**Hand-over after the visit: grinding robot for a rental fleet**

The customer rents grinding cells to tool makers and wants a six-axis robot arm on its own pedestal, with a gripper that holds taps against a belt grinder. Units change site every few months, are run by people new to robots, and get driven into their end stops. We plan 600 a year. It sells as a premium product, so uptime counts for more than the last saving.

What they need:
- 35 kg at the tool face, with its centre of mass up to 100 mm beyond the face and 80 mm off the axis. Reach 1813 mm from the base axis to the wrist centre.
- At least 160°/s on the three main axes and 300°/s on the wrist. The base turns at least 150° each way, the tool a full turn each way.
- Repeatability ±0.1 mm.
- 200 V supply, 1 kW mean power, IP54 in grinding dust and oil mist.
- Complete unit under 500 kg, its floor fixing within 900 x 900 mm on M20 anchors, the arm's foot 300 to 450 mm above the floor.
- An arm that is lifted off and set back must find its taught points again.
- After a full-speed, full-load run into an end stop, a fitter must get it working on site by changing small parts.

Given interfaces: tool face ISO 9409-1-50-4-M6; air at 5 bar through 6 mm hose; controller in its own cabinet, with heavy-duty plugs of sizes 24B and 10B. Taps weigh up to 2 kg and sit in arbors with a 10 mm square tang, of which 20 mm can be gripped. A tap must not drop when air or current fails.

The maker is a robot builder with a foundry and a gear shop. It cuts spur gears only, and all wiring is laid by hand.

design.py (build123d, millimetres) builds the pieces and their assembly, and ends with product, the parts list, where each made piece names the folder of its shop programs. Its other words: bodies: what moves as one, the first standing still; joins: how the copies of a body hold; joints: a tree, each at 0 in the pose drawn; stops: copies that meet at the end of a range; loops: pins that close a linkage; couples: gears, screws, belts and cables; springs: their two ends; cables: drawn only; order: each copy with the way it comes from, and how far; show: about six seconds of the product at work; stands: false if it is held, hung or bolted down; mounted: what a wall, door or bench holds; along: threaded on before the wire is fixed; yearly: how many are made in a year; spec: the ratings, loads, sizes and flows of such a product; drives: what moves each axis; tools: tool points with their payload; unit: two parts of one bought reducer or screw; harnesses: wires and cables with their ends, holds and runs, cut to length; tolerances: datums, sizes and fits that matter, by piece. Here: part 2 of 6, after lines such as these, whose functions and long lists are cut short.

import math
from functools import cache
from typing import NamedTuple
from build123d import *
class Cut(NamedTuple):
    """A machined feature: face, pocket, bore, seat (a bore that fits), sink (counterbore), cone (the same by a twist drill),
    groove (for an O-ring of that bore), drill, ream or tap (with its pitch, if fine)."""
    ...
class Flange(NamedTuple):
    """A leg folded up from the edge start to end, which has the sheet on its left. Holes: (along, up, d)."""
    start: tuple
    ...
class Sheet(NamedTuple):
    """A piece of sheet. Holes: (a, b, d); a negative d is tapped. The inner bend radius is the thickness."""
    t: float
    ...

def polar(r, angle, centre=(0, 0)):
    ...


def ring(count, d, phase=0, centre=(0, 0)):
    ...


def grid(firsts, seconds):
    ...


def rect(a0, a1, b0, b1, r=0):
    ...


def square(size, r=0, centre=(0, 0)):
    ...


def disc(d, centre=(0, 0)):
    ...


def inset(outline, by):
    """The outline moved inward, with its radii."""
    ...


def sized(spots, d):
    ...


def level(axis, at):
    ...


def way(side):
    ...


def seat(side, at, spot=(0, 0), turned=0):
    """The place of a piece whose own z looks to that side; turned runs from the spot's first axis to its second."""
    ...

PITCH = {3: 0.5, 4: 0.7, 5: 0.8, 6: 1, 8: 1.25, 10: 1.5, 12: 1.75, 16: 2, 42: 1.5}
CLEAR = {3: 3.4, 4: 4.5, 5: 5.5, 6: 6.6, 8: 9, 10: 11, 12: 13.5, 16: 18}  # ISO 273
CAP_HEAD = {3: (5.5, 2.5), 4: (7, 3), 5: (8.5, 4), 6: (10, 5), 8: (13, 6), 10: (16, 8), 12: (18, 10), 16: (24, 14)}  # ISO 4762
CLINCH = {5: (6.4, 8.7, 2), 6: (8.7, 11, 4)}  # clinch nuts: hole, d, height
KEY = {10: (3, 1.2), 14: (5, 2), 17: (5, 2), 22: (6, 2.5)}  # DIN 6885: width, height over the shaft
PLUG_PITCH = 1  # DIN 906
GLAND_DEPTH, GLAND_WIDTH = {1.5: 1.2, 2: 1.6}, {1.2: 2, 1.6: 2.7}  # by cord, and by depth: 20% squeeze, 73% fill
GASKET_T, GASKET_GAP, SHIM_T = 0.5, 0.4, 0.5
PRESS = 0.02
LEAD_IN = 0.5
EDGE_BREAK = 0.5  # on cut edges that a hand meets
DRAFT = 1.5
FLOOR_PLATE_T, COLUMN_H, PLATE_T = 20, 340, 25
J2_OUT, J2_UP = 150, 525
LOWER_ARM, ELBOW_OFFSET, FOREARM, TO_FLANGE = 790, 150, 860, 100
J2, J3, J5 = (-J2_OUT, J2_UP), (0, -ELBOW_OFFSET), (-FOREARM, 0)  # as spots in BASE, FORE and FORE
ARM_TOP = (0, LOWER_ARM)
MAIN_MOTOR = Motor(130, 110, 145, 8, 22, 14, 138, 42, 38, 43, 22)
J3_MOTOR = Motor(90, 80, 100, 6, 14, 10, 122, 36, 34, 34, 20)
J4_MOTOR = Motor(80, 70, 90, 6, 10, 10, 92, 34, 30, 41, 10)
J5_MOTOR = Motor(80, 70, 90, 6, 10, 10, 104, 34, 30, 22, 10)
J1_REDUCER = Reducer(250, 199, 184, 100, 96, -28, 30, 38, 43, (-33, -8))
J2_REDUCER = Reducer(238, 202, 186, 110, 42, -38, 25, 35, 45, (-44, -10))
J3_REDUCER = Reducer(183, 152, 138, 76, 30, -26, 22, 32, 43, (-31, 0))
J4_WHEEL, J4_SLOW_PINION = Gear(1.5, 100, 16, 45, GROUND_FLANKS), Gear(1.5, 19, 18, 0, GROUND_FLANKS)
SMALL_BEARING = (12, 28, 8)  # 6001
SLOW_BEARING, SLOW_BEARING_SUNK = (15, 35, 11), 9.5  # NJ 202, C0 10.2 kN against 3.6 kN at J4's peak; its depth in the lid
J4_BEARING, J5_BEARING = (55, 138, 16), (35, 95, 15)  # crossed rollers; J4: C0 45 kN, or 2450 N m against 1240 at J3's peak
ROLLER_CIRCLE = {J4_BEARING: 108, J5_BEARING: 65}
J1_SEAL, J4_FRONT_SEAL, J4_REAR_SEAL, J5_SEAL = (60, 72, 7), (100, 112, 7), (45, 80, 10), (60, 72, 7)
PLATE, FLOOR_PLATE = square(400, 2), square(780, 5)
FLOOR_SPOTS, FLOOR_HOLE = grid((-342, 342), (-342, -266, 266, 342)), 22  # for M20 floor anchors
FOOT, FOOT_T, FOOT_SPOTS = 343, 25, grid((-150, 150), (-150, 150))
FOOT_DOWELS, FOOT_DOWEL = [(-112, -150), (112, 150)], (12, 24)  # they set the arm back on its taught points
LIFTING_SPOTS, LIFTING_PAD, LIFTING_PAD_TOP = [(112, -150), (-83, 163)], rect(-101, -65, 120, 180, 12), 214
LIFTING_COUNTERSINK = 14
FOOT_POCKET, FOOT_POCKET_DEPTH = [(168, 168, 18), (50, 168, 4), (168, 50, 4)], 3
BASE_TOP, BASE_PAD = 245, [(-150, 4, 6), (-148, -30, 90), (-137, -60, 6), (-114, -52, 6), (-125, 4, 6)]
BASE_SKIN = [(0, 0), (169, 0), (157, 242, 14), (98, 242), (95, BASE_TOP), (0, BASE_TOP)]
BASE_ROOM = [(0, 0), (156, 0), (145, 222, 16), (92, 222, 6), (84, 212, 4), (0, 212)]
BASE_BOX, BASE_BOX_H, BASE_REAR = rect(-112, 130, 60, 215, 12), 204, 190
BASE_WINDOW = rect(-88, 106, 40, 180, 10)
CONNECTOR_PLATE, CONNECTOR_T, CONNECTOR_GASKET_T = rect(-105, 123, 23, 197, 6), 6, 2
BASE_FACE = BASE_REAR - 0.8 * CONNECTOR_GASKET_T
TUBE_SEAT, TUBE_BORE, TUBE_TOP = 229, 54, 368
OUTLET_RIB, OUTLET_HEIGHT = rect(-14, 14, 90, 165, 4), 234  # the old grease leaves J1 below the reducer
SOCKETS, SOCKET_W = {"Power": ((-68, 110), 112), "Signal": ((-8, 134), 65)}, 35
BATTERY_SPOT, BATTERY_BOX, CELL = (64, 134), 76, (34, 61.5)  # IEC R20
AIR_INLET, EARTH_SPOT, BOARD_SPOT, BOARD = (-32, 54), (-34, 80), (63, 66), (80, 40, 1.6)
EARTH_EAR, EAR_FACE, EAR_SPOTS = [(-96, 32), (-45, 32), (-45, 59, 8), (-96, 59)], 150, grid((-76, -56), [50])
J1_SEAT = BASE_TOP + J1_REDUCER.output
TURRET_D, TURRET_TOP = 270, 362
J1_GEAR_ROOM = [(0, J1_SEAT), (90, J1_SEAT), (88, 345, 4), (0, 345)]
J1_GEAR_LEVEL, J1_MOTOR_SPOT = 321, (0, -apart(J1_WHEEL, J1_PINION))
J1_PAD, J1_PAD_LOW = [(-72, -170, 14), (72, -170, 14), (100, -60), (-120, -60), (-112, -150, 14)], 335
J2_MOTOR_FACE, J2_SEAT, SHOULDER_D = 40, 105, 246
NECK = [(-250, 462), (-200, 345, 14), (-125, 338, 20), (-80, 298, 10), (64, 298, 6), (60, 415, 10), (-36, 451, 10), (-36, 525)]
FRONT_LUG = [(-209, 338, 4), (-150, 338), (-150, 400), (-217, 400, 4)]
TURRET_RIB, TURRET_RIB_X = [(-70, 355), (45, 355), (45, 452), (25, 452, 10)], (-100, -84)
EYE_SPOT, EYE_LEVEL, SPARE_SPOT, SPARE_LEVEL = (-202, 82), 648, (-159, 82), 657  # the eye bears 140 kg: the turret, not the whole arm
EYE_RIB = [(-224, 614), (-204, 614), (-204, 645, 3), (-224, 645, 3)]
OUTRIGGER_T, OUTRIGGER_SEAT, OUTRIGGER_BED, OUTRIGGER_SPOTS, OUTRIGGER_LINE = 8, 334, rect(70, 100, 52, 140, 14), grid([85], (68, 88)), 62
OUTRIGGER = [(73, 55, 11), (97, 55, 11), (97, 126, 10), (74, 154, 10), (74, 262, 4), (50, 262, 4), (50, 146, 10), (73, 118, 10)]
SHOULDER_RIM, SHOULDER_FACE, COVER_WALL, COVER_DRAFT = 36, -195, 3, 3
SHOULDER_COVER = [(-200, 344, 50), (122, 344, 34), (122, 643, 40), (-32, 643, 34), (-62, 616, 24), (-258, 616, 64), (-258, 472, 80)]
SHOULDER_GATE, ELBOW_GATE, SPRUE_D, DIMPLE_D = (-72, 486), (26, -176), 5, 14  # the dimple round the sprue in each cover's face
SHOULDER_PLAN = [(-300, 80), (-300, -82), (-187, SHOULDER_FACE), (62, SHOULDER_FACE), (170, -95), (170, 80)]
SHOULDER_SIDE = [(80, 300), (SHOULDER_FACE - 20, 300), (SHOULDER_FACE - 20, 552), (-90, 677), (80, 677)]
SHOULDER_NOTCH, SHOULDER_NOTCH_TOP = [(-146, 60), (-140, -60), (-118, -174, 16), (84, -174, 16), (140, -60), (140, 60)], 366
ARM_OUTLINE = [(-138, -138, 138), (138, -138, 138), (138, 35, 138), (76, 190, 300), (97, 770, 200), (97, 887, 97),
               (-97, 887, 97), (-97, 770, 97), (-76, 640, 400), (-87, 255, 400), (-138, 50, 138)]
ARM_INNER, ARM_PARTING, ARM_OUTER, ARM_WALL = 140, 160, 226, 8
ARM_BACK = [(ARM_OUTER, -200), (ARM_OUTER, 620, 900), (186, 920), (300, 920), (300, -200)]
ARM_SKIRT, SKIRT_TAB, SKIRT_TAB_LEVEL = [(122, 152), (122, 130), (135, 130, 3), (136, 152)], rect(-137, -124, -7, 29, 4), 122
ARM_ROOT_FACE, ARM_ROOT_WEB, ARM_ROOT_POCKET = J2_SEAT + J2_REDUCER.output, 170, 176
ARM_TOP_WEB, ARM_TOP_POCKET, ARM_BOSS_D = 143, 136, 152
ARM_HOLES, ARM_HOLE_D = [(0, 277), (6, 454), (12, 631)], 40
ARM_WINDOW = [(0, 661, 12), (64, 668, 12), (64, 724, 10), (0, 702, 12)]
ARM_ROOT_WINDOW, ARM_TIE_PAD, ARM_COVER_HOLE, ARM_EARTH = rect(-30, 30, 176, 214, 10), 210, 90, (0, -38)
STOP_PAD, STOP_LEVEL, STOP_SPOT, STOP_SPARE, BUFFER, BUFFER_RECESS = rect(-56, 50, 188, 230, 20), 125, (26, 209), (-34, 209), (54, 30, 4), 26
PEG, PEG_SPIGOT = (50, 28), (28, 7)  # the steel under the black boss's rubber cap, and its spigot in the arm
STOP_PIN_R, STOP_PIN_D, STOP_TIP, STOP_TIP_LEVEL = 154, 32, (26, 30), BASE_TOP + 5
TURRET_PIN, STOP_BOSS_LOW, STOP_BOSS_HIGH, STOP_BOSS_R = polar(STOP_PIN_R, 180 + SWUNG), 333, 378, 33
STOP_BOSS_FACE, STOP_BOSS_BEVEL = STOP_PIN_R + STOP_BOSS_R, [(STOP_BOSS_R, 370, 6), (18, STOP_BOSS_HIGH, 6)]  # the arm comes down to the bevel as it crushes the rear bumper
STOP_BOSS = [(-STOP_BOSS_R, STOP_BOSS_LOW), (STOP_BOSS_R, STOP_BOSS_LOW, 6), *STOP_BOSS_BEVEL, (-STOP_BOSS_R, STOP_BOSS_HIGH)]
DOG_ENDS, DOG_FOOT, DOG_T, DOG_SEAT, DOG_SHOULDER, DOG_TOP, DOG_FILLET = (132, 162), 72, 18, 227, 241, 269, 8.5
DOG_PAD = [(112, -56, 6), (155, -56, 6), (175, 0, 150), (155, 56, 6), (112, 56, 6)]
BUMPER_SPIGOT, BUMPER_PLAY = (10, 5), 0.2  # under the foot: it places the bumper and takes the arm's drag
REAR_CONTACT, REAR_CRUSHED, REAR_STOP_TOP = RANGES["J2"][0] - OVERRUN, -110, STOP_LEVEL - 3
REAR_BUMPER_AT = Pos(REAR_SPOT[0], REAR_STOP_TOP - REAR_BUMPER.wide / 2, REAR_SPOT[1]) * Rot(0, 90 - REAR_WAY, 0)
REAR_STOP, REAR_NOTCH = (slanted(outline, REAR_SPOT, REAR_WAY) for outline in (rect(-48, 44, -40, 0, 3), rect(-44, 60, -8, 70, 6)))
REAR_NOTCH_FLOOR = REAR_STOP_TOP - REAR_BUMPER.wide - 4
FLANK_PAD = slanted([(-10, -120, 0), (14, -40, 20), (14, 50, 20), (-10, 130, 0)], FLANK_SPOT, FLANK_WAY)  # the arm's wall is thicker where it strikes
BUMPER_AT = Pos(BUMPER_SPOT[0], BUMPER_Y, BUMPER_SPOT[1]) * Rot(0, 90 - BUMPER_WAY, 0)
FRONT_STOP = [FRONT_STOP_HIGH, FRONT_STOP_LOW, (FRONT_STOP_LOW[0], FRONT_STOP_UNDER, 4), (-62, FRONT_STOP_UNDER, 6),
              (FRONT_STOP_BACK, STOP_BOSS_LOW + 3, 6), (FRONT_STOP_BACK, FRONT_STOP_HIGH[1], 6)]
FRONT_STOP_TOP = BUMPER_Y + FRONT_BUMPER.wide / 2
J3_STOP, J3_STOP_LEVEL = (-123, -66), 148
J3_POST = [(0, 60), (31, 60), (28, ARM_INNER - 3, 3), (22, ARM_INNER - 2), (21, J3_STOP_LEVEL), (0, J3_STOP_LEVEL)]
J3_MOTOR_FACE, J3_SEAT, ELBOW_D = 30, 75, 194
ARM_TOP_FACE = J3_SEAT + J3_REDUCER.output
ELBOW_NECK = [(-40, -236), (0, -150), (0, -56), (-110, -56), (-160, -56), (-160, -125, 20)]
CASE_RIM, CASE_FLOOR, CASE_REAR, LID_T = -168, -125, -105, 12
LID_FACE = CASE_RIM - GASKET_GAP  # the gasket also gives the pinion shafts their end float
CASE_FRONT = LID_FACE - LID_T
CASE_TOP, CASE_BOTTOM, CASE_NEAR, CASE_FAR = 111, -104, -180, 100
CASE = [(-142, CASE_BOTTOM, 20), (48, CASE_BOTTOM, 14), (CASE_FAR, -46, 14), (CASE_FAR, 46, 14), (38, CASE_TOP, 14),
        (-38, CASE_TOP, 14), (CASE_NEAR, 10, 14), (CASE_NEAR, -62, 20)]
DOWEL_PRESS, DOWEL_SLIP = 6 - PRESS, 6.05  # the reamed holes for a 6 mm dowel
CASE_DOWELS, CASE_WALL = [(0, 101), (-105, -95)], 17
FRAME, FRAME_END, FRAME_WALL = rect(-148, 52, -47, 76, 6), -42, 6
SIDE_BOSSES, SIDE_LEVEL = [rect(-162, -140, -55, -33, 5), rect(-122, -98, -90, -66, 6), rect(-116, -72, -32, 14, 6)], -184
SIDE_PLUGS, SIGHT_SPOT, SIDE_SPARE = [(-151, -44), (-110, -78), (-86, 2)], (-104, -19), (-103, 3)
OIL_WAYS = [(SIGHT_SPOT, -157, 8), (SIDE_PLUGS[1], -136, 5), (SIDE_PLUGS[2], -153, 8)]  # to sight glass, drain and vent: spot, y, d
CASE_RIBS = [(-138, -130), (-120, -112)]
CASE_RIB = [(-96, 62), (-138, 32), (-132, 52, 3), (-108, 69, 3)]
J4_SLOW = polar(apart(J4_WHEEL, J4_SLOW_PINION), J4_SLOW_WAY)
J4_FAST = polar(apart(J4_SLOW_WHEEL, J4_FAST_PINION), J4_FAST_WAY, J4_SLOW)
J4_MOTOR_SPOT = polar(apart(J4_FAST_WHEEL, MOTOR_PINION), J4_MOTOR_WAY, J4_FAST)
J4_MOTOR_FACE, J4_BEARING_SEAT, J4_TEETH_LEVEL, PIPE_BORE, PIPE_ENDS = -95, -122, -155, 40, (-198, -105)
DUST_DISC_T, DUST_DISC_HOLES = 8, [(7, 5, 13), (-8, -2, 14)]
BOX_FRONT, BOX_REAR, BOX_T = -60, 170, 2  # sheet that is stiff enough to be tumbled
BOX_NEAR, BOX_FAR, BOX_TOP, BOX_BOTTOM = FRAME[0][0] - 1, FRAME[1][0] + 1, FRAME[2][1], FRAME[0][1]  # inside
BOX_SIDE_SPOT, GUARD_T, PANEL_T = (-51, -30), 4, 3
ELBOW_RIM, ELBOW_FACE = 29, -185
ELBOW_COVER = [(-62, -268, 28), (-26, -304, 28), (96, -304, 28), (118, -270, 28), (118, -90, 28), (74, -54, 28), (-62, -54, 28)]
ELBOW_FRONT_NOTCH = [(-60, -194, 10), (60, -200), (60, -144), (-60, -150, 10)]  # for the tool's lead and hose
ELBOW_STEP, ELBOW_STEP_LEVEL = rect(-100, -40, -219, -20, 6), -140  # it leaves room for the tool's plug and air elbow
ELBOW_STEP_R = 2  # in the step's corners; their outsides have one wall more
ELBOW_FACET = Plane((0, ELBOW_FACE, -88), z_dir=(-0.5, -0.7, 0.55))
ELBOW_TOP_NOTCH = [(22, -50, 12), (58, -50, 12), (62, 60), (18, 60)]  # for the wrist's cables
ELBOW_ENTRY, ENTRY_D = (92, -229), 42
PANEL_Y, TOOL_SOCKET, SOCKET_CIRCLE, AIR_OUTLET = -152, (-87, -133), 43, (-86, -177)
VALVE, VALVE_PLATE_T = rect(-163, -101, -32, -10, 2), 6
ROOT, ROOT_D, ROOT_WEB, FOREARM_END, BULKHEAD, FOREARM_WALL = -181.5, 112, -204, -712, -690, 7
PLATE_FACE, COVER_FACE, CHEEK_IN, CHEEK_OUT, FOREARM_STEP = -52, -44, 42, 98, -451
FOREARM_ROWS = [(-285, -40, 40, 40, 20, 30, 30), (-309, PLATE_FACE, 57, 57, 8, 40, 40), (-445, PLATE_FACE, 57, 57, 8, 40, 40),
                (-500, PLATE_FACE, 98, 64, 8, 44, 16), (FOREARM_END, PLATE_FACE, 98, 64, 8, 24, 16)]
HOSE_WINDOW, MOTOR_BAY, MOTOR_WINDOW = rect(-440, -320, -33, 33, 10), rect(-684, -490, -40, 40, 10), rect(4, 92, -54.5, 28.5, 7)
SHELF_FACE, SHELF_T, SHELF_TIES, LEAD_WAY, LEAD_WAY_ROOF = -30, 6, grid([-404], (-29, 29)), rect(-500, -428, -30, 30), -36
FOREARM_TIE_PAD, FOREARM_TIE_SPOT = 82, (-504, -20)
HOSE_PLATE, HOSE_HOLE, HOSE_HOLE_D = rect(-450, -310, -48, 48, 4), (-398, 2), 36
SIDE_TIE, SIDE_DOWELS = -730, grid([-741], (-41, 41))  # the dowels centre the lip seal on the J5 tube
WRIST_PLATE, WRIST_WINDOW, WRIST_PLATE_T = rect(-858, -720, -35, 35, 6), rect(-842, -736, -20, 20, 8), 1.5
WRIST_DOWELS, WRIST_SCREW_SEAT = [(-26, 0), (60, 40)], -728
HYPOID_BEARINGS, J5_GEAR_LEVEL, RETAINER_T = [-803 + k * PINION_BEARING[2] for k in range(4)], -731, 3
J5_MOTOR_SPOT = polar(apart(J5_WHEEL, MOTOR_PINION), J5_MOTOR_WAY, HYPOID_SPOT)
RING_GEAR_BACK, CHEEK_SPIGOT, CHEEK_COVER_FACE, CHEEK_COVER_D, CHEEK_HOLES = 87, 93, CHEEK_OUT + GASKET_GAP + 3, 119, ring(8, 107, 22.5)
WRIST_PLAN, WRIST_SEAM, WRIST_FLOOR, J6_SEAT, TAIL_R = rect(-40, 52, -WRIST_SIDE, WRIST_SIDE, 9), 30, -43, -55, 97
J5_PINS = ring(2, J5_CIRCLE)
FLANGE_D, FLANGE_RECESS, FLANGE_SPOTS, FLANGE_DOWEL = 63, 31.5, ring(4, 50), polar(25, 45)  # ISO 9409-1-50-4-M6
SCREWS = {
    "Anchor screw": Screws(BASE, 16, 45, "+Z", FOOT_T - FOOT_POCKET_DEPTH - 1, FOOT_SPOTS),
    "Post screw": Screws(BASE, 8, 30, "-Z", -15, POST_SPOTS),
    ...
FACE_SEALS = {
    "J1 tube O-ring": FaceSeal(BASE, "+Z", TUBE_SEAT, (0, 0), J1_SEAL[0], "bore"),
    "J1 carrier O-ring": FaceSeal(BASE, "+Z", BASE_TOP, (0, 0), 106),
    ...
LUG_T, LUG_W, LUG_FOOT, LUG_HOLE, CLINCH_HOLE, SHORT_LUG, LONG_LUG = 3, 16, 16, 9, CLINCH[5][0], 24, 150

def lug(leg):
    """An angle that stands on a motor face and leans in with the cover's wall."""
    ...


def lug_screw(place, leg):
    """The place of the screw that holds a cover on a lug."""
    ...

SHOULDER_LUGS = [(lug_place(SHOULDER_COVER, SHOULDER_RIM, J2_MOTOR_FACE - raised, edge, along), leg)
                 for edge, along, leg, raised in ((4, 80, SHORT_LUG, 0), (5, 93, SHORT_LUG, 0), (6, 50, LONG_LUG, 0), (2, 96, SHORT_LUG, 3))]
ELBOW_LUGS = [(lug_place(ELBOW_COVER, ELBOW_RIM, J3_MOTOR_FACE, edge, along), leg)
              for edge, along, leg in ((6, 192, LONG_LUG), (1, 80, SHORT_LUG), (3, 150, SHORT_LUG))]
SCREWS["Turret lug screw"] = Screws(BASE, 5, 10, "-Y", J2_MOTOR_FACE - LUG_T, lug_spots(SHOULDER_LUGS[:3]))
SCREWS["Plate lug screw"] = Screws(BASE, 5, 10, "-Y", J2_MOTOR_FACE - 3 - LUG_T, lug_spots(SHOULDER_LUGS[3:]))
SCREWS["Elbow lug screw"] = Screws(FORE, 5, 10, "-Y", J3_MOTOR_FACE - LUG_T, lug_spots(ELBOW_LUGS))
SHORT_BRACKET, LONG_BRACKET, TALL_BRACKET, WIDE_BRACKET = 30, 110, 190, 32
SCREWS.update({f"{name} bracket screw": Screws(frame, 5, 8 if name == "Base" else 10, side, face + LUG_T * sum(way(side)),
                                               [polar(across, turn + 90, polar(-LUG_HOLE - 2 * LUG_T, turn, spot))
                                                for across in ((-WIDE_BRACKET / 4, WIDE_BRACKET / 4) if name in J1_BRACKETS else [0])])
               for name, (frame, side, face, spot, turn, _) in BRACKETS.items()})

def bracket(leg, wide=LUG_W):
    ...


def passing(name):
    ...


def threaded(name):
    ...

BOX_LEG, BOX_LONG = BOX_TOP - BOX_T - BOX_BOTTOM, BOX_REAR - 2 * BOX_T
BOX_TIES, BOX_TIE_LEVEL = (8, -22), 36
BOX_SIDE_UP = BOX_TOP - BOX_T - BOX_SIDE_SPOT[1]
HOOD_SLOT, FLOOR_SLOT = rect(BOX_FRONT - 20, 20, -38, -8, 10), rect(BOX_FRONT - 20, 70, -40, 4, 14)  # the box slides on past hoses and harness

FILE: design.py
HOOD = rect(BOX_FRONT, BOX_LONG, BOX_T - BOX_FAR, -BOX_NEAR - BOX_T)
FLOOR = rect(BOX_FRONT, BOX_REAR, BOX_NEAR, BOX_FAR)
HOOD_VENT, HOOD_NOTCHES = (158, 141, 3), [rect(BOX_LONG - x, BOX_LONG - BOX_FRONT + 5, *(BOX_TOP - BOX_T - z for z in ends), 1) for x, *ends in ((-47, 8, -15), (-44, -39, -53))]
PANEL_TOP = CASE_BOTTOM - 2 * PANEL_T
PANEL_EAR = [(-66, -120, 3), (-46, -92, 3), (-60, -56, 3), (-94, -56, 3), (-94, PANEL_TOP, 3)]  # it closes the corner between gear case and box
PANEL = [(-66, -214), (-111, -214), (-184, -128), (-184, PANEL_TOP), *PANEL_EAR[::-1]]
PANEL_FLAT = [(x, -z, *r) for x, z, *r in PANEL]
CHEEK_COVER = sized(ring(8, CHEEK_COVER_D, 22.5), 8)
SIDE_GASKET = [(-750, -44, 3), (-736, -61, 3), (-497, -61, 3), (-492, -50, 3), (-453, -50, 6)]
SHEETS = {
    "connector_plate": Sheet(CONNECTOR_T, CONNECTOR_PLATE,
                             [*passing("Connector plate screw"), *threaded("Socket screw"), *threaded("Battery box screw"),
                              *threaded("Board screw"), *threaded("Earth screw"), *threaded("Base bracket screw"), (*AIR_INLET, 12.2)],
                             [square(BATTERY_BOX + 0.6, 2, BATTERY_SPOT),
                              *(rect(x - SOCKET_W / 2, x + SOCKET_W / 2, z - long / 2, z + long / 2, 2) for (x, z), long in SOCKETS.values())]),
    "connector_gasket": Sheet(CONNECTOR_GASKET_T, CONNECTOR_PLATE, passing("Connector plate screw"), [BASE_WINDOW]),
    "floor_plate": Sheet(FLOOR_PLATE_T, FLOOR_PLATE, sized([*FLOOR_SPOTS, (0, 0)], FLOOR_HOLE)),  # the middle hole vents the column
    "back_plate": Sheet(3, [(-60, 366, 3), (72, 366, 3), (72, 420, 12), (112, 420, 12), (112, 366, 3), (122, 366, 3), *SHOULDER_COVER[2:4], (-60, 618, 3)],
                        [*passing("Back plate screw"), *sized(SCREWS["Plate lug screw"].spots, CLINCH_HOLE)]),
    "outrigger": Sheet(OUTRIGGER_T, OUTRIGGER, passing("Outrigger screw")),
    "short_lug": lug(SHORT_LUG),
    "long_lug": lug(LONG_LUG),
    "short_bracket": bracket(SHORT_BRACKET),
    "long_bracket": bracket(LONG_BRACKET),
    "base_bracket": bracket(LONG_BRACKET, WIDE_BRACKET),
    "turret_bracket": bracket(TALL_BRACKET, WIDE_BRACKET),
    "arm_cover": Sheet(2, disc(212), [*passing("Arm cover screw"), (0, 0, ARM_COVER_HOLE)]),
    "cable_guard": Sheet(GUARD_T, [(-226, -75, 10), (-156, -200, 6), (-114, -180, 10), (-114, -102, 4), (-156, -102, 30), (-156, -34, 30), (-114, -34, 4),
                                   (-114, 20, 6), (-180, 20, 10)], passing("Guard screw")),
    "box_hood": Sheet(BOX_T, HOOD, [*((x, -y, d) for x, y, d in passing("Box screw")), HOOD_VENT], [HOOD_SLOT],
                      [Flange(HOOD[0][:2], HOOD[1][:2], BOX_LEG, holes=[(BOX_SIDE_SPOT[0] - BOX_FRONT, BOX_SIDE_UP, CLEAR[4]),
                              *((x - BOX_FRONT + side, BOX_TOP - BOX_T - BOX_TIE_LEVEL, 5.5) for x in BOX_TIES for side in (-6, 6))]),
                       Flange(HOOD[2][:2], HOOD[3][:2], BOX_LEG, holes=[(BOX_LONG - BOX_SIDE_SPOT[0], BOX_SIDE_UP, CLEAR[4])], windows=HOOD_NOTCHES),
                       Flange((BOX_LONG, HOOD[1][1] + 1), (BOX_LONG, HOOD[2][1] - 1), BOX_LEG)]),
    "box_floor": Sheet(BOX_T, FLOOR, windows=[FLOOR_SLOT], flanges=[Flange((28, BOX_NEAR), (56, BOX_NEAR), 10), Flange((56, BOX_FAR), (28, BOX_FAR), 10)]),
    "side_panel": Sheet(PANEL_T, PANEL_FLAT, [(x, -z, d) for x, z, d in (*threaded("Tool socket screw"), (*TOOL_SOCKET, 23), (*AIR_OUTLET, 12.2))],
                        flanges=[Flange(PANEL_FLAT[1], PANEL_FLAT[2], 60), Flange((-164, PANEL_FLAT[3][1]), (-108, PANEL_FLAT[3][1]), 100, holes=[(14, 90, 5.5), (44, 90, 5.5)])]),
    "valve_plate": Sheet(VALVE_PLATE_T, rect(-150, -100, -36, 26, 3), [*passing("Valve plate screw"), *threaded("Valve screw")]),
    "hose_plate": Sheet(2, HOSE_PLATE, [*passing("Hose plate screw"), (*HOSE_HOLE, HOSE_HOLE_D), (-430, -23, 4), (-356, -5, 4)]),
    "wrist_plate": Sheet(WRIST_PLATE_T, WRIST_PLATE, passing("Wrist plate screw")),
    "retainer_plate": Sheet(RETAINER_T, inset(MOTOR_WINDOW, 0.4), [*passing("J5 motor screw"), *sized(SCREWS["J5 plate screw"].spots, CLINCH[6][0]), (*J5_MOTOR_SPOT, J5_MOTOR.spigot + 0.4)]),
    "cheek_gasket": Sheet(GASKET_T, CHEEK_COVER, [*sized(CHEEK_HOLES, CLEAR[4]), (0, 0, J5_BEARING[1] + 0.5)]),
    "lid_gasket": Sheet(GASKET_T, CASE, [*passing("Case lid screw"), *sized(CASE_DOWELS, CLEAR[6])], [inset(CASE, CASE_WALL)]),
    "hose_gasket": Sheet(GASKET_T, HOSE_PLATE, [*passing("Hose plate screw"), (*HOSE_HOLE, HOSE_HOLE_D + 4)]),
    "wrist_gasket": Sheet(GASKET_T, WRIST_PLATE, passing("Wrist plate screw"), [WRIST_WINDOW]),
    "dust_disc": Sheet(DUST_DISC_T, disc(J4_REAR_SEAL[1] + 2), DUST_DISC_HOLES),
    "side_gasket": Sheet(GASKET_T, [*SIDE_GASKET, *((x, -z, r) for x, z, r in SIDE_GASKET[::-1])], [*passing("Side cover screw"), *sized(SIDE_DOWELS, CLEAR[6])], [MOTOR_BAY]),
    "gear_shim": Sheet(SHIM_T, disc(54), [*passing("Ring gear screw"), *sized(J5_PINS, CLEAR[6]), (0, 0, J5_BEARING[0] + 0.4)]),  # its thickness is chosen to set the hypoid's backlash
}


# ---------------------------------------------------------------- features
def sketch(outline):
    """The face inside an outline of lines and corner arcs."""
    points, turns = [Vector(corner[:2]) for corner in outline], []
    for k, corner in enumerate(outline):
        back, ahead = (points[k - 1] - points[k]).normalized(), (points[(k + 1) % len(points)] - points[k]).normalized()
        radius, half = corner[2] if len(corner) > 2 else 0, math.radians(back.get_angle(ahead)) / 2
        middle = points[k] + (back + ahead).normalized() * (radius / math.sin(half) - radius) if radius else None
        turns.append((points[k] + back * (radius / math.tan(half)), middle, points[k] + ahead * (radius / math.tan(half))))
    edges = []
    for (start, middle, end), following in zip(turns, turns[1:] + turns[:1]):
        if middle is not None:
            edges.append(Edge.make_three_point_arc(start, middle, end))
        if (following[0] - end).length > 1e-6:
            edges.append(Edge.make_line(end, following[0]))
    return Face(Wire(edges))


def prism(axis, outline, start, end, draft=0, mode=Mode.ADD):
    """Extrudes an outline between two levels; with draft it narrows toward the end."""
    face = level(axis, start) * sketch(outline)
    if draft:
        top = level(axis, end) * sketch(inset(outline, abs(end - start) * math.tan(math.radians(draft))))
        return loft([face, top], ruled=True, mode=mode)
    return extrude(face, end - start, dir=way("+" + axis), mode=mode)


def barrel(axis, profile, spot=(0, 0), mode=Mode.ADD):
    """Revolves a profile of (radius, level) about the axis through a spot."""
    place = seat("+" + axis, 0, spot)
    return revolve(place * (Plane.XZ * sketch(profile)), place.z_axis, mode=mode)


def rod(axis, d, start, end, spots=((0, 0),), mode=Mode.ADD):
    """Extrudes circles between two levels."""
    faces = [level(axis, start) * Pos(*spot) * Face(Wire.make_circle(d / 2)) for spot in spots]
    return extrude(faces, end - start, dir=way("+" + axis), mode=mode)


def rim(part, axis, at):
    """The outer edges of the flat faces on a level."""
    along = way("+" + axis)
    return [edge for face in part.faces().filter_by(Axis((0, 0, 0), along)) if abs(face.center().dot(along) - at) < 0.001 for edge in face.outer_wire().edges()]


def open_edges(part, faces):
    """The outer edges of milled faces, each given by side and level, without those from which a wall rises."""
    return [edge for side, at in faces for edge in rim(part, side[1], at) if not part.is_inside(edge @ 0.5 + way(side) * EDGE_BREAK)]


def pitch_of(cut):
    return cut.pitch or PITCH.get(cut.d, 0)


def drilled_depth(cut):
    """How deep a hole is drilled at its full diameter."""
    return cut.depth + {"tap": 2 * pitch_of(cut), "ream": 1.5}.get(cut.kind, 0)


def drill_size(cut):
    return {"tap": cut.d - pitch_of(cut), "ream": round(cut.d) - 0.2}.get(cut.kind, cut.d)


def hole_profile(cut):
    r, core, deep = cut.d / 2, drill_size(cut) / 2, drilled_depth(cut)
    if cut.kind == "groove":
        return rect(r, r + GLAND_WIDTH[deep], -deep, 0)
    if cut.kind == "seat":
        return [(0, 0), (r + LEAD_IN, 0), (r, -LEAD_IN), (r, -deep), (0, -deep)]
    twist_drilled = cut.kind == "cone" or cut.kind == "ream" and cut.d > 10
    point = core / math.tan(math.radians(59 if twist_drilled else 70)) if cut.kind in ("cone", "drill", "tap", "ream") and cut.d < 25 else 0
    step = [] if core == r else [(r, -deep)] if twist_drilled else [(r, -cut.depth), (core, -cut.depth)]
    return [(0, 0), (r, 0), *step, (core, -deep), (0, -deep - point)]


def machine(cuts, place=Location()):
    """Cuts pockets and holes into the piece that is being built; faces are drawn at their finished level."""
    tools = []
    for cut in cuts:
        if cut.kind == "pocket":
            tools.append(Solid.extrude(level(cut.side[1], cut.level) * sketch(cut.spots), -way(cut.side) * cut.depth))
        elif cut.kind != "face":
            hole = Solid.revolve(Plane.XZ * sketch(hole_profile(cut)), 360, Axis.Z)
            tools += [place * seat(cut.side, cut.level, spot) * hole for spot in cut.spots]
    add(tools, mode=Mode.SUBTRACT)


def opposite(side):
    return {"+": "-", "-": "+"}[side[0]] + side[1]


def taps(name, at, through=0, spots=None):
    """The tapped holes for a set of screws, which enter at that level; through: tapped from the far face instead."""
    s = SCREWS[name]
    pitch = PLUG_PITCH if s.norm == "DIN906" else PITCH[s.d]
    if through:
        return Cut("tap", opposite(s.side), through, spots or s.spots, s.d, abs(through - at), pitch)
    return Cut("tap", s.side, at, spots or s.spots, s.d, math.ceil(s.length - abs(s.level - at) + 1.5 * pitch), pitch)


def gland(name):
    """The groove or counterbore for an O-ring."""
    seal = FACE_SEALS[name]
    depth = GLAND_DEPTH[seal.cord]
    return Cut(seal.kind, seal.side, seal.level, [seal.spot], seal.bore + 2 * GLAND_WIDTH[depth] * (seal.kind == "bore"), depth)


def sealed_seat(name, depth):
    """The seat of a spigot, with the counterbore for its O-ring."""
    mouth = gland(name)
    return [mouth, Cut("seat", mouth.side, mouth.level - sum(way(mouth.side)) * mouth.depth, mouth.spots, FACE_SEALS[name].bore, depth - mouth.depth)]


def clears(name, far, reverse=False):
    """The clearance holes for a set of screws, from their heads to the far level, or drilled from there."""
    s = SCREWS[name]
    return Cut("drill", opposite(s.side) if reverse else s.side, far if reverse else s.level, s.spots, CLEAR[s.d], abs(s.level - far) + 1)


def sinks(name, top, d=0):
    """The counterbores or spot faces for a set of screws."""
    s = SCREWS[name]
    return Cut("sink", s.side, top, s.spots, d or CAP_HEAD[s.d][0] + 1, abs(top - s.level))


def earth_threads(name):
    """The threads for earth screws on their toothed washers, round which the paint is masked."""
    return taps(name, SCREWS[name].level - 1)


def own_spots(name, place):
    """The spots of a set of screws in the coordinates of a piece at that place."""
    s = SCREWS[name]
    return [(p.X, p.Y) for p in ((place.inverse() * s.frame * seat(s.side, s.level, spot)).position for spot in s.spots)]


def teeth(gear):
    """The face of an involute spur gear, 20 degrees, with a tooth on +x; the blank trims its tips."""
    pitch, pressure = gear.module * gear.teeth / 2, math.radians(20)
    base, tip, root = pitch * math.cos(pressure), pitch + 1.05 * gear.module, pitch - 1.25 * gear.module

    def half(r):
        lean = math.acos(min(base / r, 1))
        return math.degrees((math.pi / 2 - gear.thinned) / gear.teeth + math.tan(pressure) - pressure - math.tan(lean) + lean)

    low, step, edges = max(base, root), 360 / gear.teeth, []
    for k in range(gear.teeth):
        rising, falling = ([polar(r, k * step + sense * half(r)) for r in (root, low, (low + tip) / 2, tip)] for sense in (-1, 1))
        edges += [Edge.make_line(*rising[:2])] if low > root else []
        edges += [Edge.make_three_point_arc(*rising[1:]), Edge.make_three_point_arc(rising[3], polar(tip, k * step), falling[3]),
                  Edge.make_three_point_arc(*falling[:0:-1])]
        edges += [Edge.make_line(falling[1], falling[0])] if low > root else []
        edges.append(Edge.make_three_point_arc(falling[0], polar(root, (k + 0.5) * step), polar(root, (k + 1) * step - half(root))))
    return Face(Wire(edges))


def keyway(d):
    """The outline of a hub's keyway, toward +x."""
    width, high = KEY[d]
    return rect(0, d / 2 + high + 0.2, -width / 2, width / 2)


def flange_place(flange):
    """At a flange's start on the sheet's underside: x along its edge, y into the sheet."""
    run = Vector(flange.end) - Vector(flange.start)
    return Plane(Vector(flange.start), run, (0, 0, 1)).location


def leg_place(sheet, flange):
    """On the inner face of a flange's leg: x along the edge, y up the leg, z into the metal."""
    return flange_place(flange) * Pos(0, 0, 2 * sheet.t) * Rot(180 - flange.angle, 0, 0) * Pos(0, 0, sheet.t)


def panel(t, outline, holes, windows):
    with BuildPart() as part:
        prism("Z", outline, 0, t)
        for window in windows:
            prism("Z", window, 0, t, mode=Mode.SUBTRACT)
        for a, b, d in holes:
            rod("Z", abs(d), 0, t, [(a, b)], Mode.SUBTRACT)
    return part.part


def folded(name):
    """A piece of sheet with its bends and legs."""
    sheet = SHEETS[name]
    with BuildPart() as part:
        add(panel(*sheet[:4]))
        for flange in sheet.flanges:
            place, length = flange_place(flange), math.dist(flange.start, flange.end)
            revolve(place * (Plane.XZ * sketch(rect(0, length, 0, sheet.t))), (place * Pos(0, 0, 2 * sheet.t) * Rot(0, -90, 0)).z_axis, flange.angle)
            with Locations(leg_place(sheet, flange)):
                add(panel(sheet.t, rect(0, length, 0, flange.leg), flange.holes, flange.windows))
    return part.part


# ---------------------------------------------------------------- zero marks
def mark(side, at, spot):
    return Cut("cone", side, at + sum(way(side)) / 2, [spot], 3, 1.3)


# Across each joint two drilled dots stand in line at its zero. They give the motor's turn, and its encoder the angle within that turn
MARKS = {"base": [mark("-X", -158, (0, 222))], "turret": [mark("+Y", STOP_BOSS_FACE, (0, STOP_BOSS_LOW + 8)), mark("-X", -J2_OUT - SHOULDER_D / 2, (98, J2_UP))],
         "lower_arm": [mark("-X", SKIRT_TAB[0][0] + 0.5, (128, 0)), mark("+X", ARM_BOSS_D / 2 + 0.5, (125, LOWER_ARM))], "elbow_housing": [mark("+X", ELBOW_D / 2, (68, -ELBOW_OFFSET))],
         "case_lid": [mark("-X", CASE_FRONT, (62, 0))], "forearm": [mark("+Y", ROOT_D / 2, (ROOT - 6, 0))], "wrist_housing": [mark("+Z", 56, (-FOREARM, 47))],
         "wrist_body": [mark("-X", WRIST_PLAN[0][0] + 0.5, (28, 0)), mark("-X", WRIST_PLAN[0][0] + 1, (0, -40))], "tool_flange": [mark("-X", -FLANGE_D / 2, (0, 5 - TO_FLANGE))]}

# ---------------------------------------------------------------- base
BASE_CUTS = [
    Cut("face", "-Z", 0, rect(-FOOT / 2, FOOT / 2, -FOOT / 2, BASE_REAR)), sinks("J1 carrier screw", 211, 20),
    Cut("face", "+Z", BASE_TOP, disc(196)), Cut("seat", "+Z", BASE_TOP, [(0, 0)], J1_REDUCER.pilot_d, BASE_TOP - TUBE_SEAT),
    *sealed_seat("J1 tube O-ring", 18), gland("J1 carrier O-ring"), taps("J1 tube screw", TUBE_SEAT), clears("J1 carrier screw", BASE_TOP, True),
    Cut("pocket", "+Z", BASE_TOP, rect(DOG_ENDS[0] - 8, DOG_ENDS[1] + 14, -DOG_FOOT / 2 - 0.2, DOG_FOOT / 2 + 0.2, 6.5), depth=BASE_TOP - DOG_SEAT), taps("Stop dog screw", DOG_SEAT),
    sinks("Anchor screw", FOOT_T + 1, 32), clears("Anchor screw", 0), taps("Connector plate screw", BASE_FACE)]
LIFTING_THREADS = [Cut("tap", "+Z", FOOT_T - FOOT_POCKET_DEPTH, LIFTING_SPOTS[:1], 12, FOOT_T + 1), Cut("tap", "+Z", LIFTING_PAD_TOP, LIFTING_SPOTS[1:], 12, 22)]
BASE_HOLES = [Cut("ream", "-Z", 0, FOOT_DOWELS, FOOT_DOWEL[0] + 0.1, 12), earth_threads("Base earth screw"), earth_threads("Foot earth screw"),
              Cut("drill", "+Y", OUTLET_RIB[2][1] + 1, [(0, OUTLET_HEIGHT)], 9, 118), taps("J1 grease outlet", OUTLET_RIB[2][1] + 1)._replace(depth=12), *MARKS["base"]]
BASE_EDGES = [("-Z", 0)]


@cache
def base_skin():
    with BuildPart() as box:
        prism("Z", BASE_BOX, 0, BASE_BOX_H, DRAFT)
        fillet(rim(box, "Z", BASE_BOX_H), 5)
        split(bisect_by=level("Y", BASE_FACE))
    with BuildPart() as part:
        prism("Z", square(FOOT, 22), 0, FOOT_T, 3)
        for a, b in grid((-1, 1), (-1, 1)):
            prism("Z", [(a * x, b * y, r) for x, y, r in FOOT_POCKET], FOOT_T, FOOT_T - FOOT_POCKET_DEPTH, 15, Mode.SUBTRACT)
        add(box.part)
        barrel("Z", BASE_SKIN)
        for rib in (DOG_PAD, OUTLET_RIB):
            prism("Z", inset(rib, -BASE_TOP * math.tan(math.radians(1))), 0, BASE_TOP, 1)
        prism("Z", BASE_PAD, BASE_TOP - 8, BASE_TOP, 10)
        prism("Z", LIFTING_PAD, BASE_BOX_H - 4, LIFTING_PAD_TOP, 3)
    return part.part


@cache
def base_room():
    with BuildPart() as part:
        barrel("Z", BASE_ROOM)
        prism("Z", rect(112, 170, -50, 50, 10), BASE_TOP, 198, 3, Mode.SUBTRACT)
        prism("Y", BASE_WINDOW, 0, BASE_REAR + 10)
        prism("Y", EARTH_EAR, EAR_FACE - 20, EAR_FACE, mode=Mode.SUBTRACT)
    return part.part

def make_base():
    with BuildPart() as part:
        add(base_skin())
        chamfer(open_edges(part.part, BASE_EDGES), EDGE_BREAK)
        add(base_room(), mode=Mode.SUBTRACT)
        machine(BASE_CUTS + BASE_HOLES + LIFTING_THREADS)
        with Locations(*((*cut.spots[0], cut.level) for cut in LIFTING_THREADS)):
            Cone(0, LIFTING_COUNTERSINK, LIFTING_COUNTERSINK, mode=Mode.SUBTRACT)
    return part.part


DOG_SHOULDERS = [[(sense * y, z, r) for y, z, r in rect(DOG_T / 2, DOG_FOOT / 2 + 9, DOG_SHOULDER, DOG_TOP + 9, DOG_FILLET)] for sense in (-1, 1)]
DOG_HOLES = [sinks("Stop dog screw", BASE_TOP), clears("Stop dog screw", DOG_SEAT)]


def make_stop_dog():
    with BuildPart() as part:
        prism("Z", rect(*DOG_ENDS, -DOG_FOOT / 2, DOG_FOOT / 2), DOG_SEAT, DOG_TOP)
        for shoulder in DOG_SHOULDERS:
            prism("X", shoulder, *DOG_ENDS, mode=Mode.SUBTRACT)
        machine(DOG_HOLES)
    return part.part


# ---------------------------------------------------------------- turret
J1_BORE_DEPTH, J2_BORE_DEPTH, J3_BORE_DEPTH = (3 - reducer.back for reducer in (J1_REDUCER, J2_REDUCER, J3_REDUCER))
TURRET_CUTS = [
    Cut("face", "-Z", J1_SEAT, disc(TURRET_D)), Cut("seat", "-Z", J1_SEAT, [(0, 0)], J1_REDUCER.spigot_d, J1_BORE_DEPTH), taps("J1 case screw", J1_SEAT),
    Cut("seat", "-Z", STOP_BOSS_LOW, [TURRET_PIN], STOP_PIN_D, STOP_BOSS_HIGH - STOP_BOSS_LOW + 1), sinks("Stop pin screw", STOP_BOSS_FACE, 15), clears("Stop pin screw", STOP_PIN_R + 14),
    Cut("face", "+Y", J2_SEAT, disc(SHOULDER_D, J2)), Cut("seat", "+Y", J2_SEAT, [J2], J2_REDUCER.spigot_d, J2_BORE_DEPTH),
    Cut("seat", "+Y", J2_SEAT - J2_BORE_DEPTH, [J2], MAIN_MOTOR.spigot, 28), taps("J2 case screw", J2_SEAT),
    Cut("face", "-Y", J2_MOTOR_FACE, square(132, 11, J2), 20), gland("J2 motor O-ring"), taps("J2 motor screw", J2_MOTOR_FACE, J2_SEAT - J2_BORE_DEPTH),
    taps("J2 grease plug", J2_MOTOR_FACE, J2_SEAT - J2_BORE_DEPTH), taps("Back plate screw", J2_MOTOR_FACE), taps("Turret lug screw", J2_MOTOR_FACE),
    Cut("face", "+Z", TURRET_TOP, square(132, 20, J1_MOTOR_SPOT)), *sealed_seat("J1 motor O-ring", 7),
    Cut("bore", "+Z", TURRET_TOP - 7, [J1_MOTOR_SPOT], 54, 39), Cut("seat", "+Z", TURRET_TOP, [(0, 0)], *J1_SEAL[1:]),
    Cut("bore", "+Z", TURRET_TOP - 7, [(0, 0)], 63, 12), Cut("tap", "+Z", TURRET_TOP, SCREWS["J1 motor screw"].spots, 8, TURRET_TOP - J1_PAD_LOW),
    Cut("pocket", "+Z", TURRET_TOP, OUTRIGGER_BED, depth=TURRET_TOP - OUTRIGGER_SEAT), taps("Outrigger screw", OUTRIGGER_SEAT), taps("Turret bracket screw", TURRET_TOP),
    Cut("tap", "+Z", TURRET_TOP, SCREWS["J1 grease plug"].spots, 10, 17, PLUG_PITCH),
    Cut("sink", "+Z", EYE_LEVEL + 2, [EYE_SPOT], 22, 2), Cut("tap", "+Z", EYE_LEVEL, [EYE_SPOT], 8, 15), Cut("tap", "+Z", SPARE_LEVEL, [SPARE_SPOT], 8, 9)]
TURRET_HOLES = [taps("Pad screw", J1_PAD[0][1]), *MARKS["turret"]]
BUMPER_HOLES = [([Cut("cone", "+Z", 0, [(0, 0)], BUMPER_SPIGOT[0], BUMPER_SPIGOT[1] + 2), taps(name, 0)], place)
                for name, place in (("Front bumper screw", BUMPER_AT), ("Rear bumper screw", REAR_BUMPER_AT))]
TURRET_EDGES = [("-Z", J1_SEAT), ("+Y", J2_SEAT)]


@cache
def turret_skin():
    with BuildPart() as part:
        prism("Y", NECK, J2_MOTOR_FACE, J2_SEAT - 2, DRAFT)
        fillet(rim(part, "Y", J2_SEAT - 2), 3)
        prism("Y", REAR_NOTCH, J2_SEAT, REAR_NOTCH_FLOOR, DRAFT, Mode.SUBTRACT)
        barrel("Y", [(0, J2_MOTOR_FACE), (SHOULDER_D / 2 + 1.5, J2_MOTOR_FACE, 14), (SHOULDER_D / 2, J2_SEAT), (0, J2_SEAT)], J2)
        barrel("Z", [(0, J1_SEAT), (TURRET_D / 2 - 6, J1_SEAT), (TURRET_D / 2, 320, 20), (TURRET_D / 2, TURRET_TOP, 4), (0, TURRET_TOP)])
        prism("Z", J1_PAD, J1_PAD_LOW, TURRET_TOP)
        barrel("Z", [(0, 308), (38, 308, 8), (52, J1_PAD_LOW + 1), (0, J1_PAD_LOW + 1)], J1_MOTOR_SPOT)
        prism("X", TURRET_RIB, *TURRET_RIB_X)
        prism("Y", FRONT_LUG, J2_MOTOR_FACE, J2_MOTOR_FACE + 24, DRAFT)
        prism("Y", REAR_STOP, REAR_NOTCH_FLOOR, REAR_STOP_TOP)
        prism("Y", FRONT_STOP, J2_SEAT - 10, FRONT_STOP_TOP)
        prism("Y", STOP_BOSS, J2_SEAT - 10, STOP_BOSS_FACE)
        barrel("Z", [(0, 620), (18, 620), (15, EYE_LEVEL + 1, 2), (0, EYE_LEVEL + 1)], EYE_SPOT)
        prism("Y", EYE_RIB, EYE_SPOT[1], J2_SEAT - 2, DRAFT)
        prism("Z", square(28, 5, SPARE_SPOT), 620, SPARE_LEVEL, 2)
    return part.part


def make_turret():
    with BuildPart() as part:
        add(turret_skin())
        chamfer(open_edges(part.part, TURRET_EDGES), EDGE_BREAK)
        barrel("Z", J1_GEAR_ROOM, mode=Mode.SUBTRACT)
        machine(TURRET_CUTS + TURRET_HOLES)
        for cuts, place in BUMPER_HOLES:
            machine(cuts, place)
    return part.part


def facet_edges(part):
    return list(dict.fromkeys(edge for face in part.faces() if face.normal_at().Y < -0.5 for edge in face.edges()))


def drafted_wall(wall):
    return wall / math.cos(math.radians(COVER_DRAFT))


@cache
def shoulder_shell(wall):
    """The shoulder cover's outside, or with a wall the room in it."""
    with BuildPart() as part:
        prism("Y", inset(SHOULDER_COVER, drafted_wall(wall)), SHOULDER_RIM, SHOULDER_FACE - 5, COVER_DRAFT)
        prism("Z", inset(SHOULDER_PLAN, wall), 300, 700, mode=Mode.INTERSECT)
        prism("X", inset(SHOULDER_SIDE, wall), -300, 200, mode=Mode.INTERSECT)
        fillet(facet_edges(part), 15 - wall)
        if not wall:
            dimple(SHOULDER_FACE, SHOULDER_GATE)
    return part.part


def shoulder_notch():
    """Where the cover passes over the turret's disc."""
    return prism("Z", SHOULDER_NOTCH, 300, SHOULDER_NOTCH_TOP, mode=Mode.PRIVATE)


def dimple(face, gate):
    barrel("Y", [(SPRUE_D / 2 + 0.5, face), (DIMPLE_D / 2, face), (DIMPLE_D / 2 - 1, face + 0.5), (SPRUE_D / 2 + 1, face + 0.5)], gate, Mode.SUBTRACT)


def cover(shell, notch, lugs):
    with BuildPart() as part:
        add(shell(0))
        add(shell(COVER_WALL), mode=Mode.SUBTRACT)
        add(notch(), mode=Mode.SUBTRACT)
        with Locations(*(lug_screw(*each) for each in lugs)):
            Cylinder(3, 4 * COVER_WALL, mode=Mode.SUBTRACT)
    return part.part


def make_shoulder_cover():
    return cover(shoulder_shell, shoulder_notch, SHOULDER_LUGS)


# ---------------------------------------------------------------- lower arm
GREASE_WAYS = {"J2 grease outlet": ARM_ROOT_FACE + 5, "J3 grease outlet": ARM_TOP_FACE + 5}
LOWER_ARM_CUTS = [
    Cut("bore", "-Y", ARM_SKIRT[1][1], [(0, 0)], 2 * ARM_SKIRT[0][0], ARM_ROOT_FACE - ARM_SKIRT[1][1]),
    Cut("seat", "-Y", ARM_ROOT_FACE, [(0, 0)], J2_REDUCER.pilot_d, 5), clears("J2 carrier screw", ARM_ROOT_FACE, True),
    Cut("face", "-Y", ARM_TOP_FACE, disc(ARM_BOSS_D, ARM_TOP)), Cut("seat", "-Y", ARM_TOP_FACE, [ARM_TOP], J3_REDUCER.pilot_d, 5),
    clears("J3 carrier screw", ARM_TOP_FACE, True), Cut("face", "-Y", STOP_LEVEL, STOP_PAD),
    Cut("seat", "-Y", STOP_LEVEL, [STOP_SPOT], PEG_SPIGOT[0], PEG_SPIGOT[1] + 0.5), Cut("tap", "-Y", STOP_LEVEL, [STOP_SPOT], 12, 24), Cut("drill", "-Y", STOP_LEVEL, [STOP_SPARE], 20, 25),
    Cut("face", "+Y", ARM_OUTER + 2, disc(216)), taps("Arm cover screw", ARM_OUTER + 2),
    sinks("J2 carrier screw", ARM_ROOT_WEB + 3, 20), sinks("J3 carrier screw", ARM_TOP_WEB + 3, 18),
    taps("Root bracket screw", ARM_ROOT_WEB + 1), taps("Arm bracket screw", ARM_TIE_PAD), taps("Arm earth screw", ARM_ROOT_WEB + 1),
    gland("J2 carrier O-ring"), gland("J3 carrier O-ring"),
    *(Cut("cone", "-Y", floor - 8, SCREWS[name].spots, 20, 11) for name, floor in GREASE_WAYS.items()),
    *(Cut("tap", "+Y", SCREWS[name].level, SCREWS[name].spots, 8, SCREWS[name].level - floor - 5, PLUG_PITCH) for name, floor in GREASE_WAYS.items())]
ARM_POCKETS = [([(0, web + 1), (d / 2 - 1, web + 1, 4), (d / 2 + 2, ARM_OUTER + 10), (0, ARM_OUTER + 10)], spot)
               for d, web, spot in ((ARM_ROOT_POCKET, ARM_ROOT_WEB, (0, 0)), (ARM_TOP_POCKET, ARM_TOP_WEB, ARM_TOP))]


def arm_beam(wall):
    """The lower arm's beam, or with a wall the room in it."""
    with BuildPart() as part:
        prism("Y", inset(ARM_OUTLINE, wall), ARM_PARTING, ARM_OUTER + 5, 2)
        prism("X", inset(ARM_BACK, -wall), -200, 200, mode=Mode.SUBTRACT)
        back = Shell([face for face in part.faces() if face.normal_at().Y > 0.5])
        fillet([edge for edge in back.edges() if sum(edge in face.edges() for face in back.faces()) == 1], 24 - wall)
        prism("Y", inset(ARM_OUTLINE, wall), ARM_PARTING, ARM_INNER + wall, 2)
        fillet(rim(part, "Y", ARM_INNER + wall), 13 - wall)
    return part.part


@cache
def lower_arm_skin():
    with BuildPart() as part:
        add(arm_beam(0))
        barrel("Y", ARM_SKIRT)
        prism("Y", SKIRT_TAB, ARM_SKIRT[0][1], SKIRT_TAB_LEVEL, DRAFT)
        barrel("Y", [(0, ARM_OUTER - 2), (112, ARM_OUTER - 2), (108, ARM_OUTER + 2), (0, ARM_OUTER + 2)])
        barrel("Y", [(0, ARM_TOP_FACE), (ARM_BOSS_D / 2, ARM_TOP_FACE), (ARM_BOSS_D / 2 + 2, ARM_INNER + 2), (0, ARM_INNER + 2)], ARM_TOP)
        prism("Y", inset(STOP_PAD, -4), ARM_INNER + 1, STOP_LEVEL, 14)
        for profile, spot in ARM_POCKETS:
            barrel("Y", profile, spot, Mode.SUBTRACT)
    return part.part


@cache
def lower_arm_room():
    with BuildPart() as part:
        add(arm_beam(ARM_WALL))
        barrel("Y", [(0, 100), (150, 100), (150, 163), (106, 163, 4), (106, 250), (0, 250)], mode=Mode.SUBTRACT)
        rod("Y", ARM_TOP_POCKET + 20, 100, 250, [ARM_TOP], Mode.SUBTRACT)
        prism("Y", rect(-120, 120, LOWER_ARM - 30, 920), 100, 250, mode=Mode.SUBTRACT)
        prism("Y", square(50, 12, ARM_HOLES[2]), ARM_OUTER, ARM_TIE_PAD, 20, Mode.SUBTRACT)
        prism("Y", FLANK_PAD, ARM_INNER, ARM_OUTER, mode=Mode.SUBTRACT)
        prism("Z", ARM_ROOT_WINDOW, 70, 125)
        rod("Y", ARM_HOLE_D, ARM_INNER - 20, ARM_PARTING, ARM_HOLES)
        prism("Y", ARM_WINDOW, ARM_INNER - 20, ARM_PARTING)
    return part.part


def make_lower_arm():
    with BuildPart() as part:
        add(lower_arm_skin())
        add(lower_arm_room(), mode=Mode.SUBTRACT)
        machine(LOWER_ARM_CUTS + MARKS["lower_arm"])
    return part.part


# ---------------------------------------------------------------- elbow
ELBOW_CUTS = [
    Cut("face", "+Y", J3_SEAT, disc(ELBOW_D, J3)), Cut("seat", "+Y", J3_SEAT, [J3], J3_REDUCER.spigot_d, J3_BORE_DEPTH),
    Cut("seat", "+Y", J3_SEAT - J3_BORE_DEPTH, [J3], J3_MOTOR.spigot, 20), taps("J3 case screw", J3_SEAT),
    taps("J3 motor screw", J3_MOTOR_FACE, J3_SEAT - J3_BORE_DEPTH), taps("J3 grease plug", J3_MOTOR_FACE, J3_SEAT - J3_BORE_DEPTH),
    taps("Elbow lug screw", J3_MOTOR_FACE, J3_MOTOR_FACE + 9), taps("Guard screw", CASE_FAR), Cut("seat", "+Y", J3_MOTOR_FACE + 9, [ELBOW_ENTRY], ENTRY_D, 10),
    taps("Elbow bracket screw", J3_MOTOR_FACE, J3_MOTOR_FACE + 9), Cut("face", "+Y", J3_STOP_LEVEL, disc(2 * J3_POST[-2][0], J3_STOP)), taps("J3 buffer screw", J3_STOP_LEVEL),
    Cut("face", "-X", CASE_RIM, CASE), Cut("seat", "-X", CASE_FLOOR, [(0, 0)], J4_BEARING[1], J4_BEARING_SEAT - CASE_FLOOR),
    Cut("bore", "-X", J4_BEARING_SEAT, [(0, 0)], ROLLER_CIRCLE[J4_BEARING] + 4, 2), Cut("seat", "-X", J4_BEARING_SEAT + 2, [(0, 0)], J4_REAR_SEAL[1], 29),
    Cut("seat", "-X", CASE_FLOOR, [J4_SLOW], SLOW_BEARING[1] - PRESS, SLOW_BEARING[2]), Cut("seat", "-X", CASE_FLOOR, [J4_FAST], *SMALL_BEARING[1:]),
    Cut("sink", "-X", CASE_FLOOR + SLOW_BEARING[2], [J4_SLOW], 24, 1), Cut("sink", "-X", CASE_FLOOR + SMALL_BEARING[2], [J4_FAST], 22, 1),
    taps("J4 bearing screw", J4_BEARING_SEAT), taps("Case lid screw", CASE_RIM), Cut("ream", "-X", CASE_RIM, CASE_DOWELS, DOWEL_PRESS, 10),
    *(Cut("drill", "-X", CASE_FLOOR, [(y, z)], d, x - CASE_FLOOR) for (x, z), y, d in OIL_WAYS),
    *(Cut("drill", "-Y", SIDE_LEVEL, [spot], 5, y - SIDE_LEVEL + 1) for spot, y, _ in OIL_WAYS[1:]),
    Cut("face", "+X", J4_MOTOR_FACE, square(J4_MOTOR.square + 2, 11, J4_MOTOR_SPOT), 20), *sealed_seat("J4 motor O-ring", 7),
    Cut("drill", "+X", J4_MOTOR_FACE - 7, [J4_MOTOR_SPOT], 25, 24), taps("J4 motor screw", J4_MOTOR_FACE), taps("Box bracket screw", J4_MOTOR_FACE),
    Cut("face", "-Y", J3_MOTOR_FACE, square(92, 12, J3)), gland("J3 motor O-ring"), *(Cut("face", "-Y", SIDE_LEVEL, inset(boss, 1.4), 40) for boss in SIDE_BOSSES),
    Cut("tap", "-Y", SIDE_LEVEL, SIDE_PLUGS[:1], 8, 22, PLUG_PITCH), taps("J4 oil plug", SIDE_LEVEL, spots=SIDE_PLUGS[1:]), Cut("tap", "-Y", SIDE_LEVEL, [SIGHT_SPOT], 12, 24),
    Cut("tap", "-Y", SIDE_LEVEL, [SIDE_SPARE], 5, 8), taps("Valve plate screw", CASE_TOP), taps("Panel screw", CASE_BOTTOM), Cut("tap", "+Z", BOX_TOP, SCREWS["Box screw"].spots, 4, FRAME_WALL + 1),
    *(Cut("tap", side, face, [BOX_SIDE_SPOT], 4, FRAME_WALL + 2) for side, face in (("-Y", BOX_NEAR), ("+Y", BOX_FAR)))]
ELBOW_EDGES = [("+Y", J3_SEAT), ("-X", CASE_RIM), ("-Y", SIDE_LEVEL)]


@cache
def elbow_skin():
    with BuildPart() as part:
        prism("X", CASE, CASE_RIM, CASE_REAR)
        fillet(rim(part, "X", CASE_REAR), 4)
        prism("X", FRAME, CASE_FLOOR + 10, FRAME_END)
        rod("Y", 14, BOX_NEAR, BOX_FAR, [BOX_SIDE_SPOT])
        for boss in SIDE_BOSSES:
            prism("Y", boss, -146, SIDE_LEVEL, 2)
        for ends in CASE_RIBS:
            prism("X", CASE_RIB, *ends)
        prism("Y", ELBOW_NECK, J3_MOTOR_FACE, J3_SEAT - 4, DRAFT)
        prism("Y", ELBOW_COVER, J3_MOTOR_FACE, J3_MOTOR_FACE + 9, 5)
        barrel("Y", [(0, J3_MOTOR_FACE), (ELBOW_D / 2 + 1.5, J3_MOTOR_FACE), (ELBOW_D / 2, J3_SEAT), (0, J3_SEAT)], J3)
        barrel("Y", J3_POST, J3_STOP)
    return part.part


def make_elbow_housing():
    with BuildPart() as part:
        add(elbow_skin())
        chamfer(open_edges(part.part, ELBOW_EDGES), EDGE_BREAK)
        prism("X", inset(CASE, CASE_WALL), CASE_RIM, CASE_FLOOR, 1, Mode.SUBTRACT)
        prism("X", inset(FRAME, FRAME_WALL), FRAME_END, J4_MOTOR_FACE, mode=Mode.SUBTRACT)
        machine(ELBOW_CUTS + MARKS["elbow_housing"])
    return part.part


@cache
def elbow_shell(wall):
    """The elbow cover's outside, or with a wall the room in it."""
    with BuildPart() as step:
        prism("Y", inset(ELBOW_STEP, -drafted_wall(wall)), ELBOW_FACE - 1, ELBOW_STEP_LEVEL + wall, COVER_DRAFT)
        fillet(rim(step, "Y", ELBOW_STEP_LEVEL + wall), ELBOW_STEP_R + wall)
    with BuildPart() as part:
        prism("Y", inset(ELBOW_COVER, drafted_wall(wall)), ELBOW_RIM, ELBOW_FACE + wall, COVER_DRAFT)
        split(bisect_by=ELBOW_FACET.offset(-wall), keep=Keep.BOTTOM)
        fillet(facet_edges(part), 12 - wall)
        add(step.part, mode=Mode.SUBTRACT)
        fillet(part.edges(Select.NEW), ELBOW_STEP_R + COVER_WALL - wall)
        if not wall:
            dimple(ELBOW_FACE, ELBOW_GATE)
    return part.part


def elbow_notch():
    with BuildPart() as part:
        prism("X", ELBOW_FRONT_NOTCH, -70, -45)
        prism("Z", ELBOW_TOP_NOTCH, -72, -50)
    return part.part


def make_elbow_cover():
    return cover(elbow_shell, elbow_notch, ELBOW_LUGS)


CASE_LID_CUTS = [
    Cut("seat", "+X", LID_FACE, [J4_SLOW], SLOW_BEARING[1], SLOW_BEARING_SUNK), Cut("sink", "+X", LID_FACE - SLOW_BEARING_SUNK, [J4_SLOW], 24, 0.5),
    Cut("seat", "+X", LID_FACE, [J4_FAST], *SMALL_BEARING[1:]), Cut("sink", "+X", LID_FACE - SMALL_BEARING[2], [J4_FAST], 22, 1),
    Cut("seat", "+X", LID_FACE, [(0, 0)], *J4_FRONT_SEAL[1:]), Cut("bore", "+X", LID_FACE - 7, [(0, 0)], 103, 5.5),
    Cut("ream", "+X", LID_FACE, CASE_DOWELS, DOWEL_SLIP, 7), clears("Case lid screw", LID_FACE, True)]


def make_case_lid():
    with BuildPart() as part:
        prism("X", CASE, CASE_FRONT, LID_FACE)
        machine(CASE_LID_CUTS + MARKS["case_lid"])
    return part.part


# ---------------------------------------------------------------- forearm
FOREARM_CUTS = [
    Cut("face", "-Y", PLATE_FACE, rect(FOREARM_STEP, FOREARM_ROWS[1][0] - 15, -70, 70)), Cut("face", "-Y", COVER_FACE, rect(FOREARM_END, FOREARM_STEP - 15, -76, 76)),
    taps("Hose plate screw", PLATE_FACE), taps("Side cover screw", COVER_FACE, spots=SCREWS["Side cover screw"].spots[2:]), taps("Forearm bracket screw", FOREARM_TIE_PAD),
    Cut("drill", "-Y", SHELF_FACE, SHELF_TIES, 5, SHELF_T + 1),
    Cut("face", "+X", ROOT, disc(ROOT_D)), Cut("seat", "+X", ROOT, [(0, 0)], J4_WHEEL.bore, ROOT - ROOT_WEB + 1), taps("Forearm screw", ROOT),
    Cut("face", "-X", FOREARM_END, rect(COVER_FACE, 98, -64, 64)), Cut("pocket", "-X", FOREARM_END, MOTOR_WINDOW, depth=BULKHEAD - FOREARM_END + 1),
    taps("Wrist housing screw", FOREARM_END), Cut("ream", "-X", FOREARM_END, WRIST_DOWELS, DOWEL_PRESS, 10), gland("J4 inner O-ring"), gland("J4 outer O-ring")]
FOREARM_EDGES = [("-Y", COVER_FACE), ("+X", ROOT)]
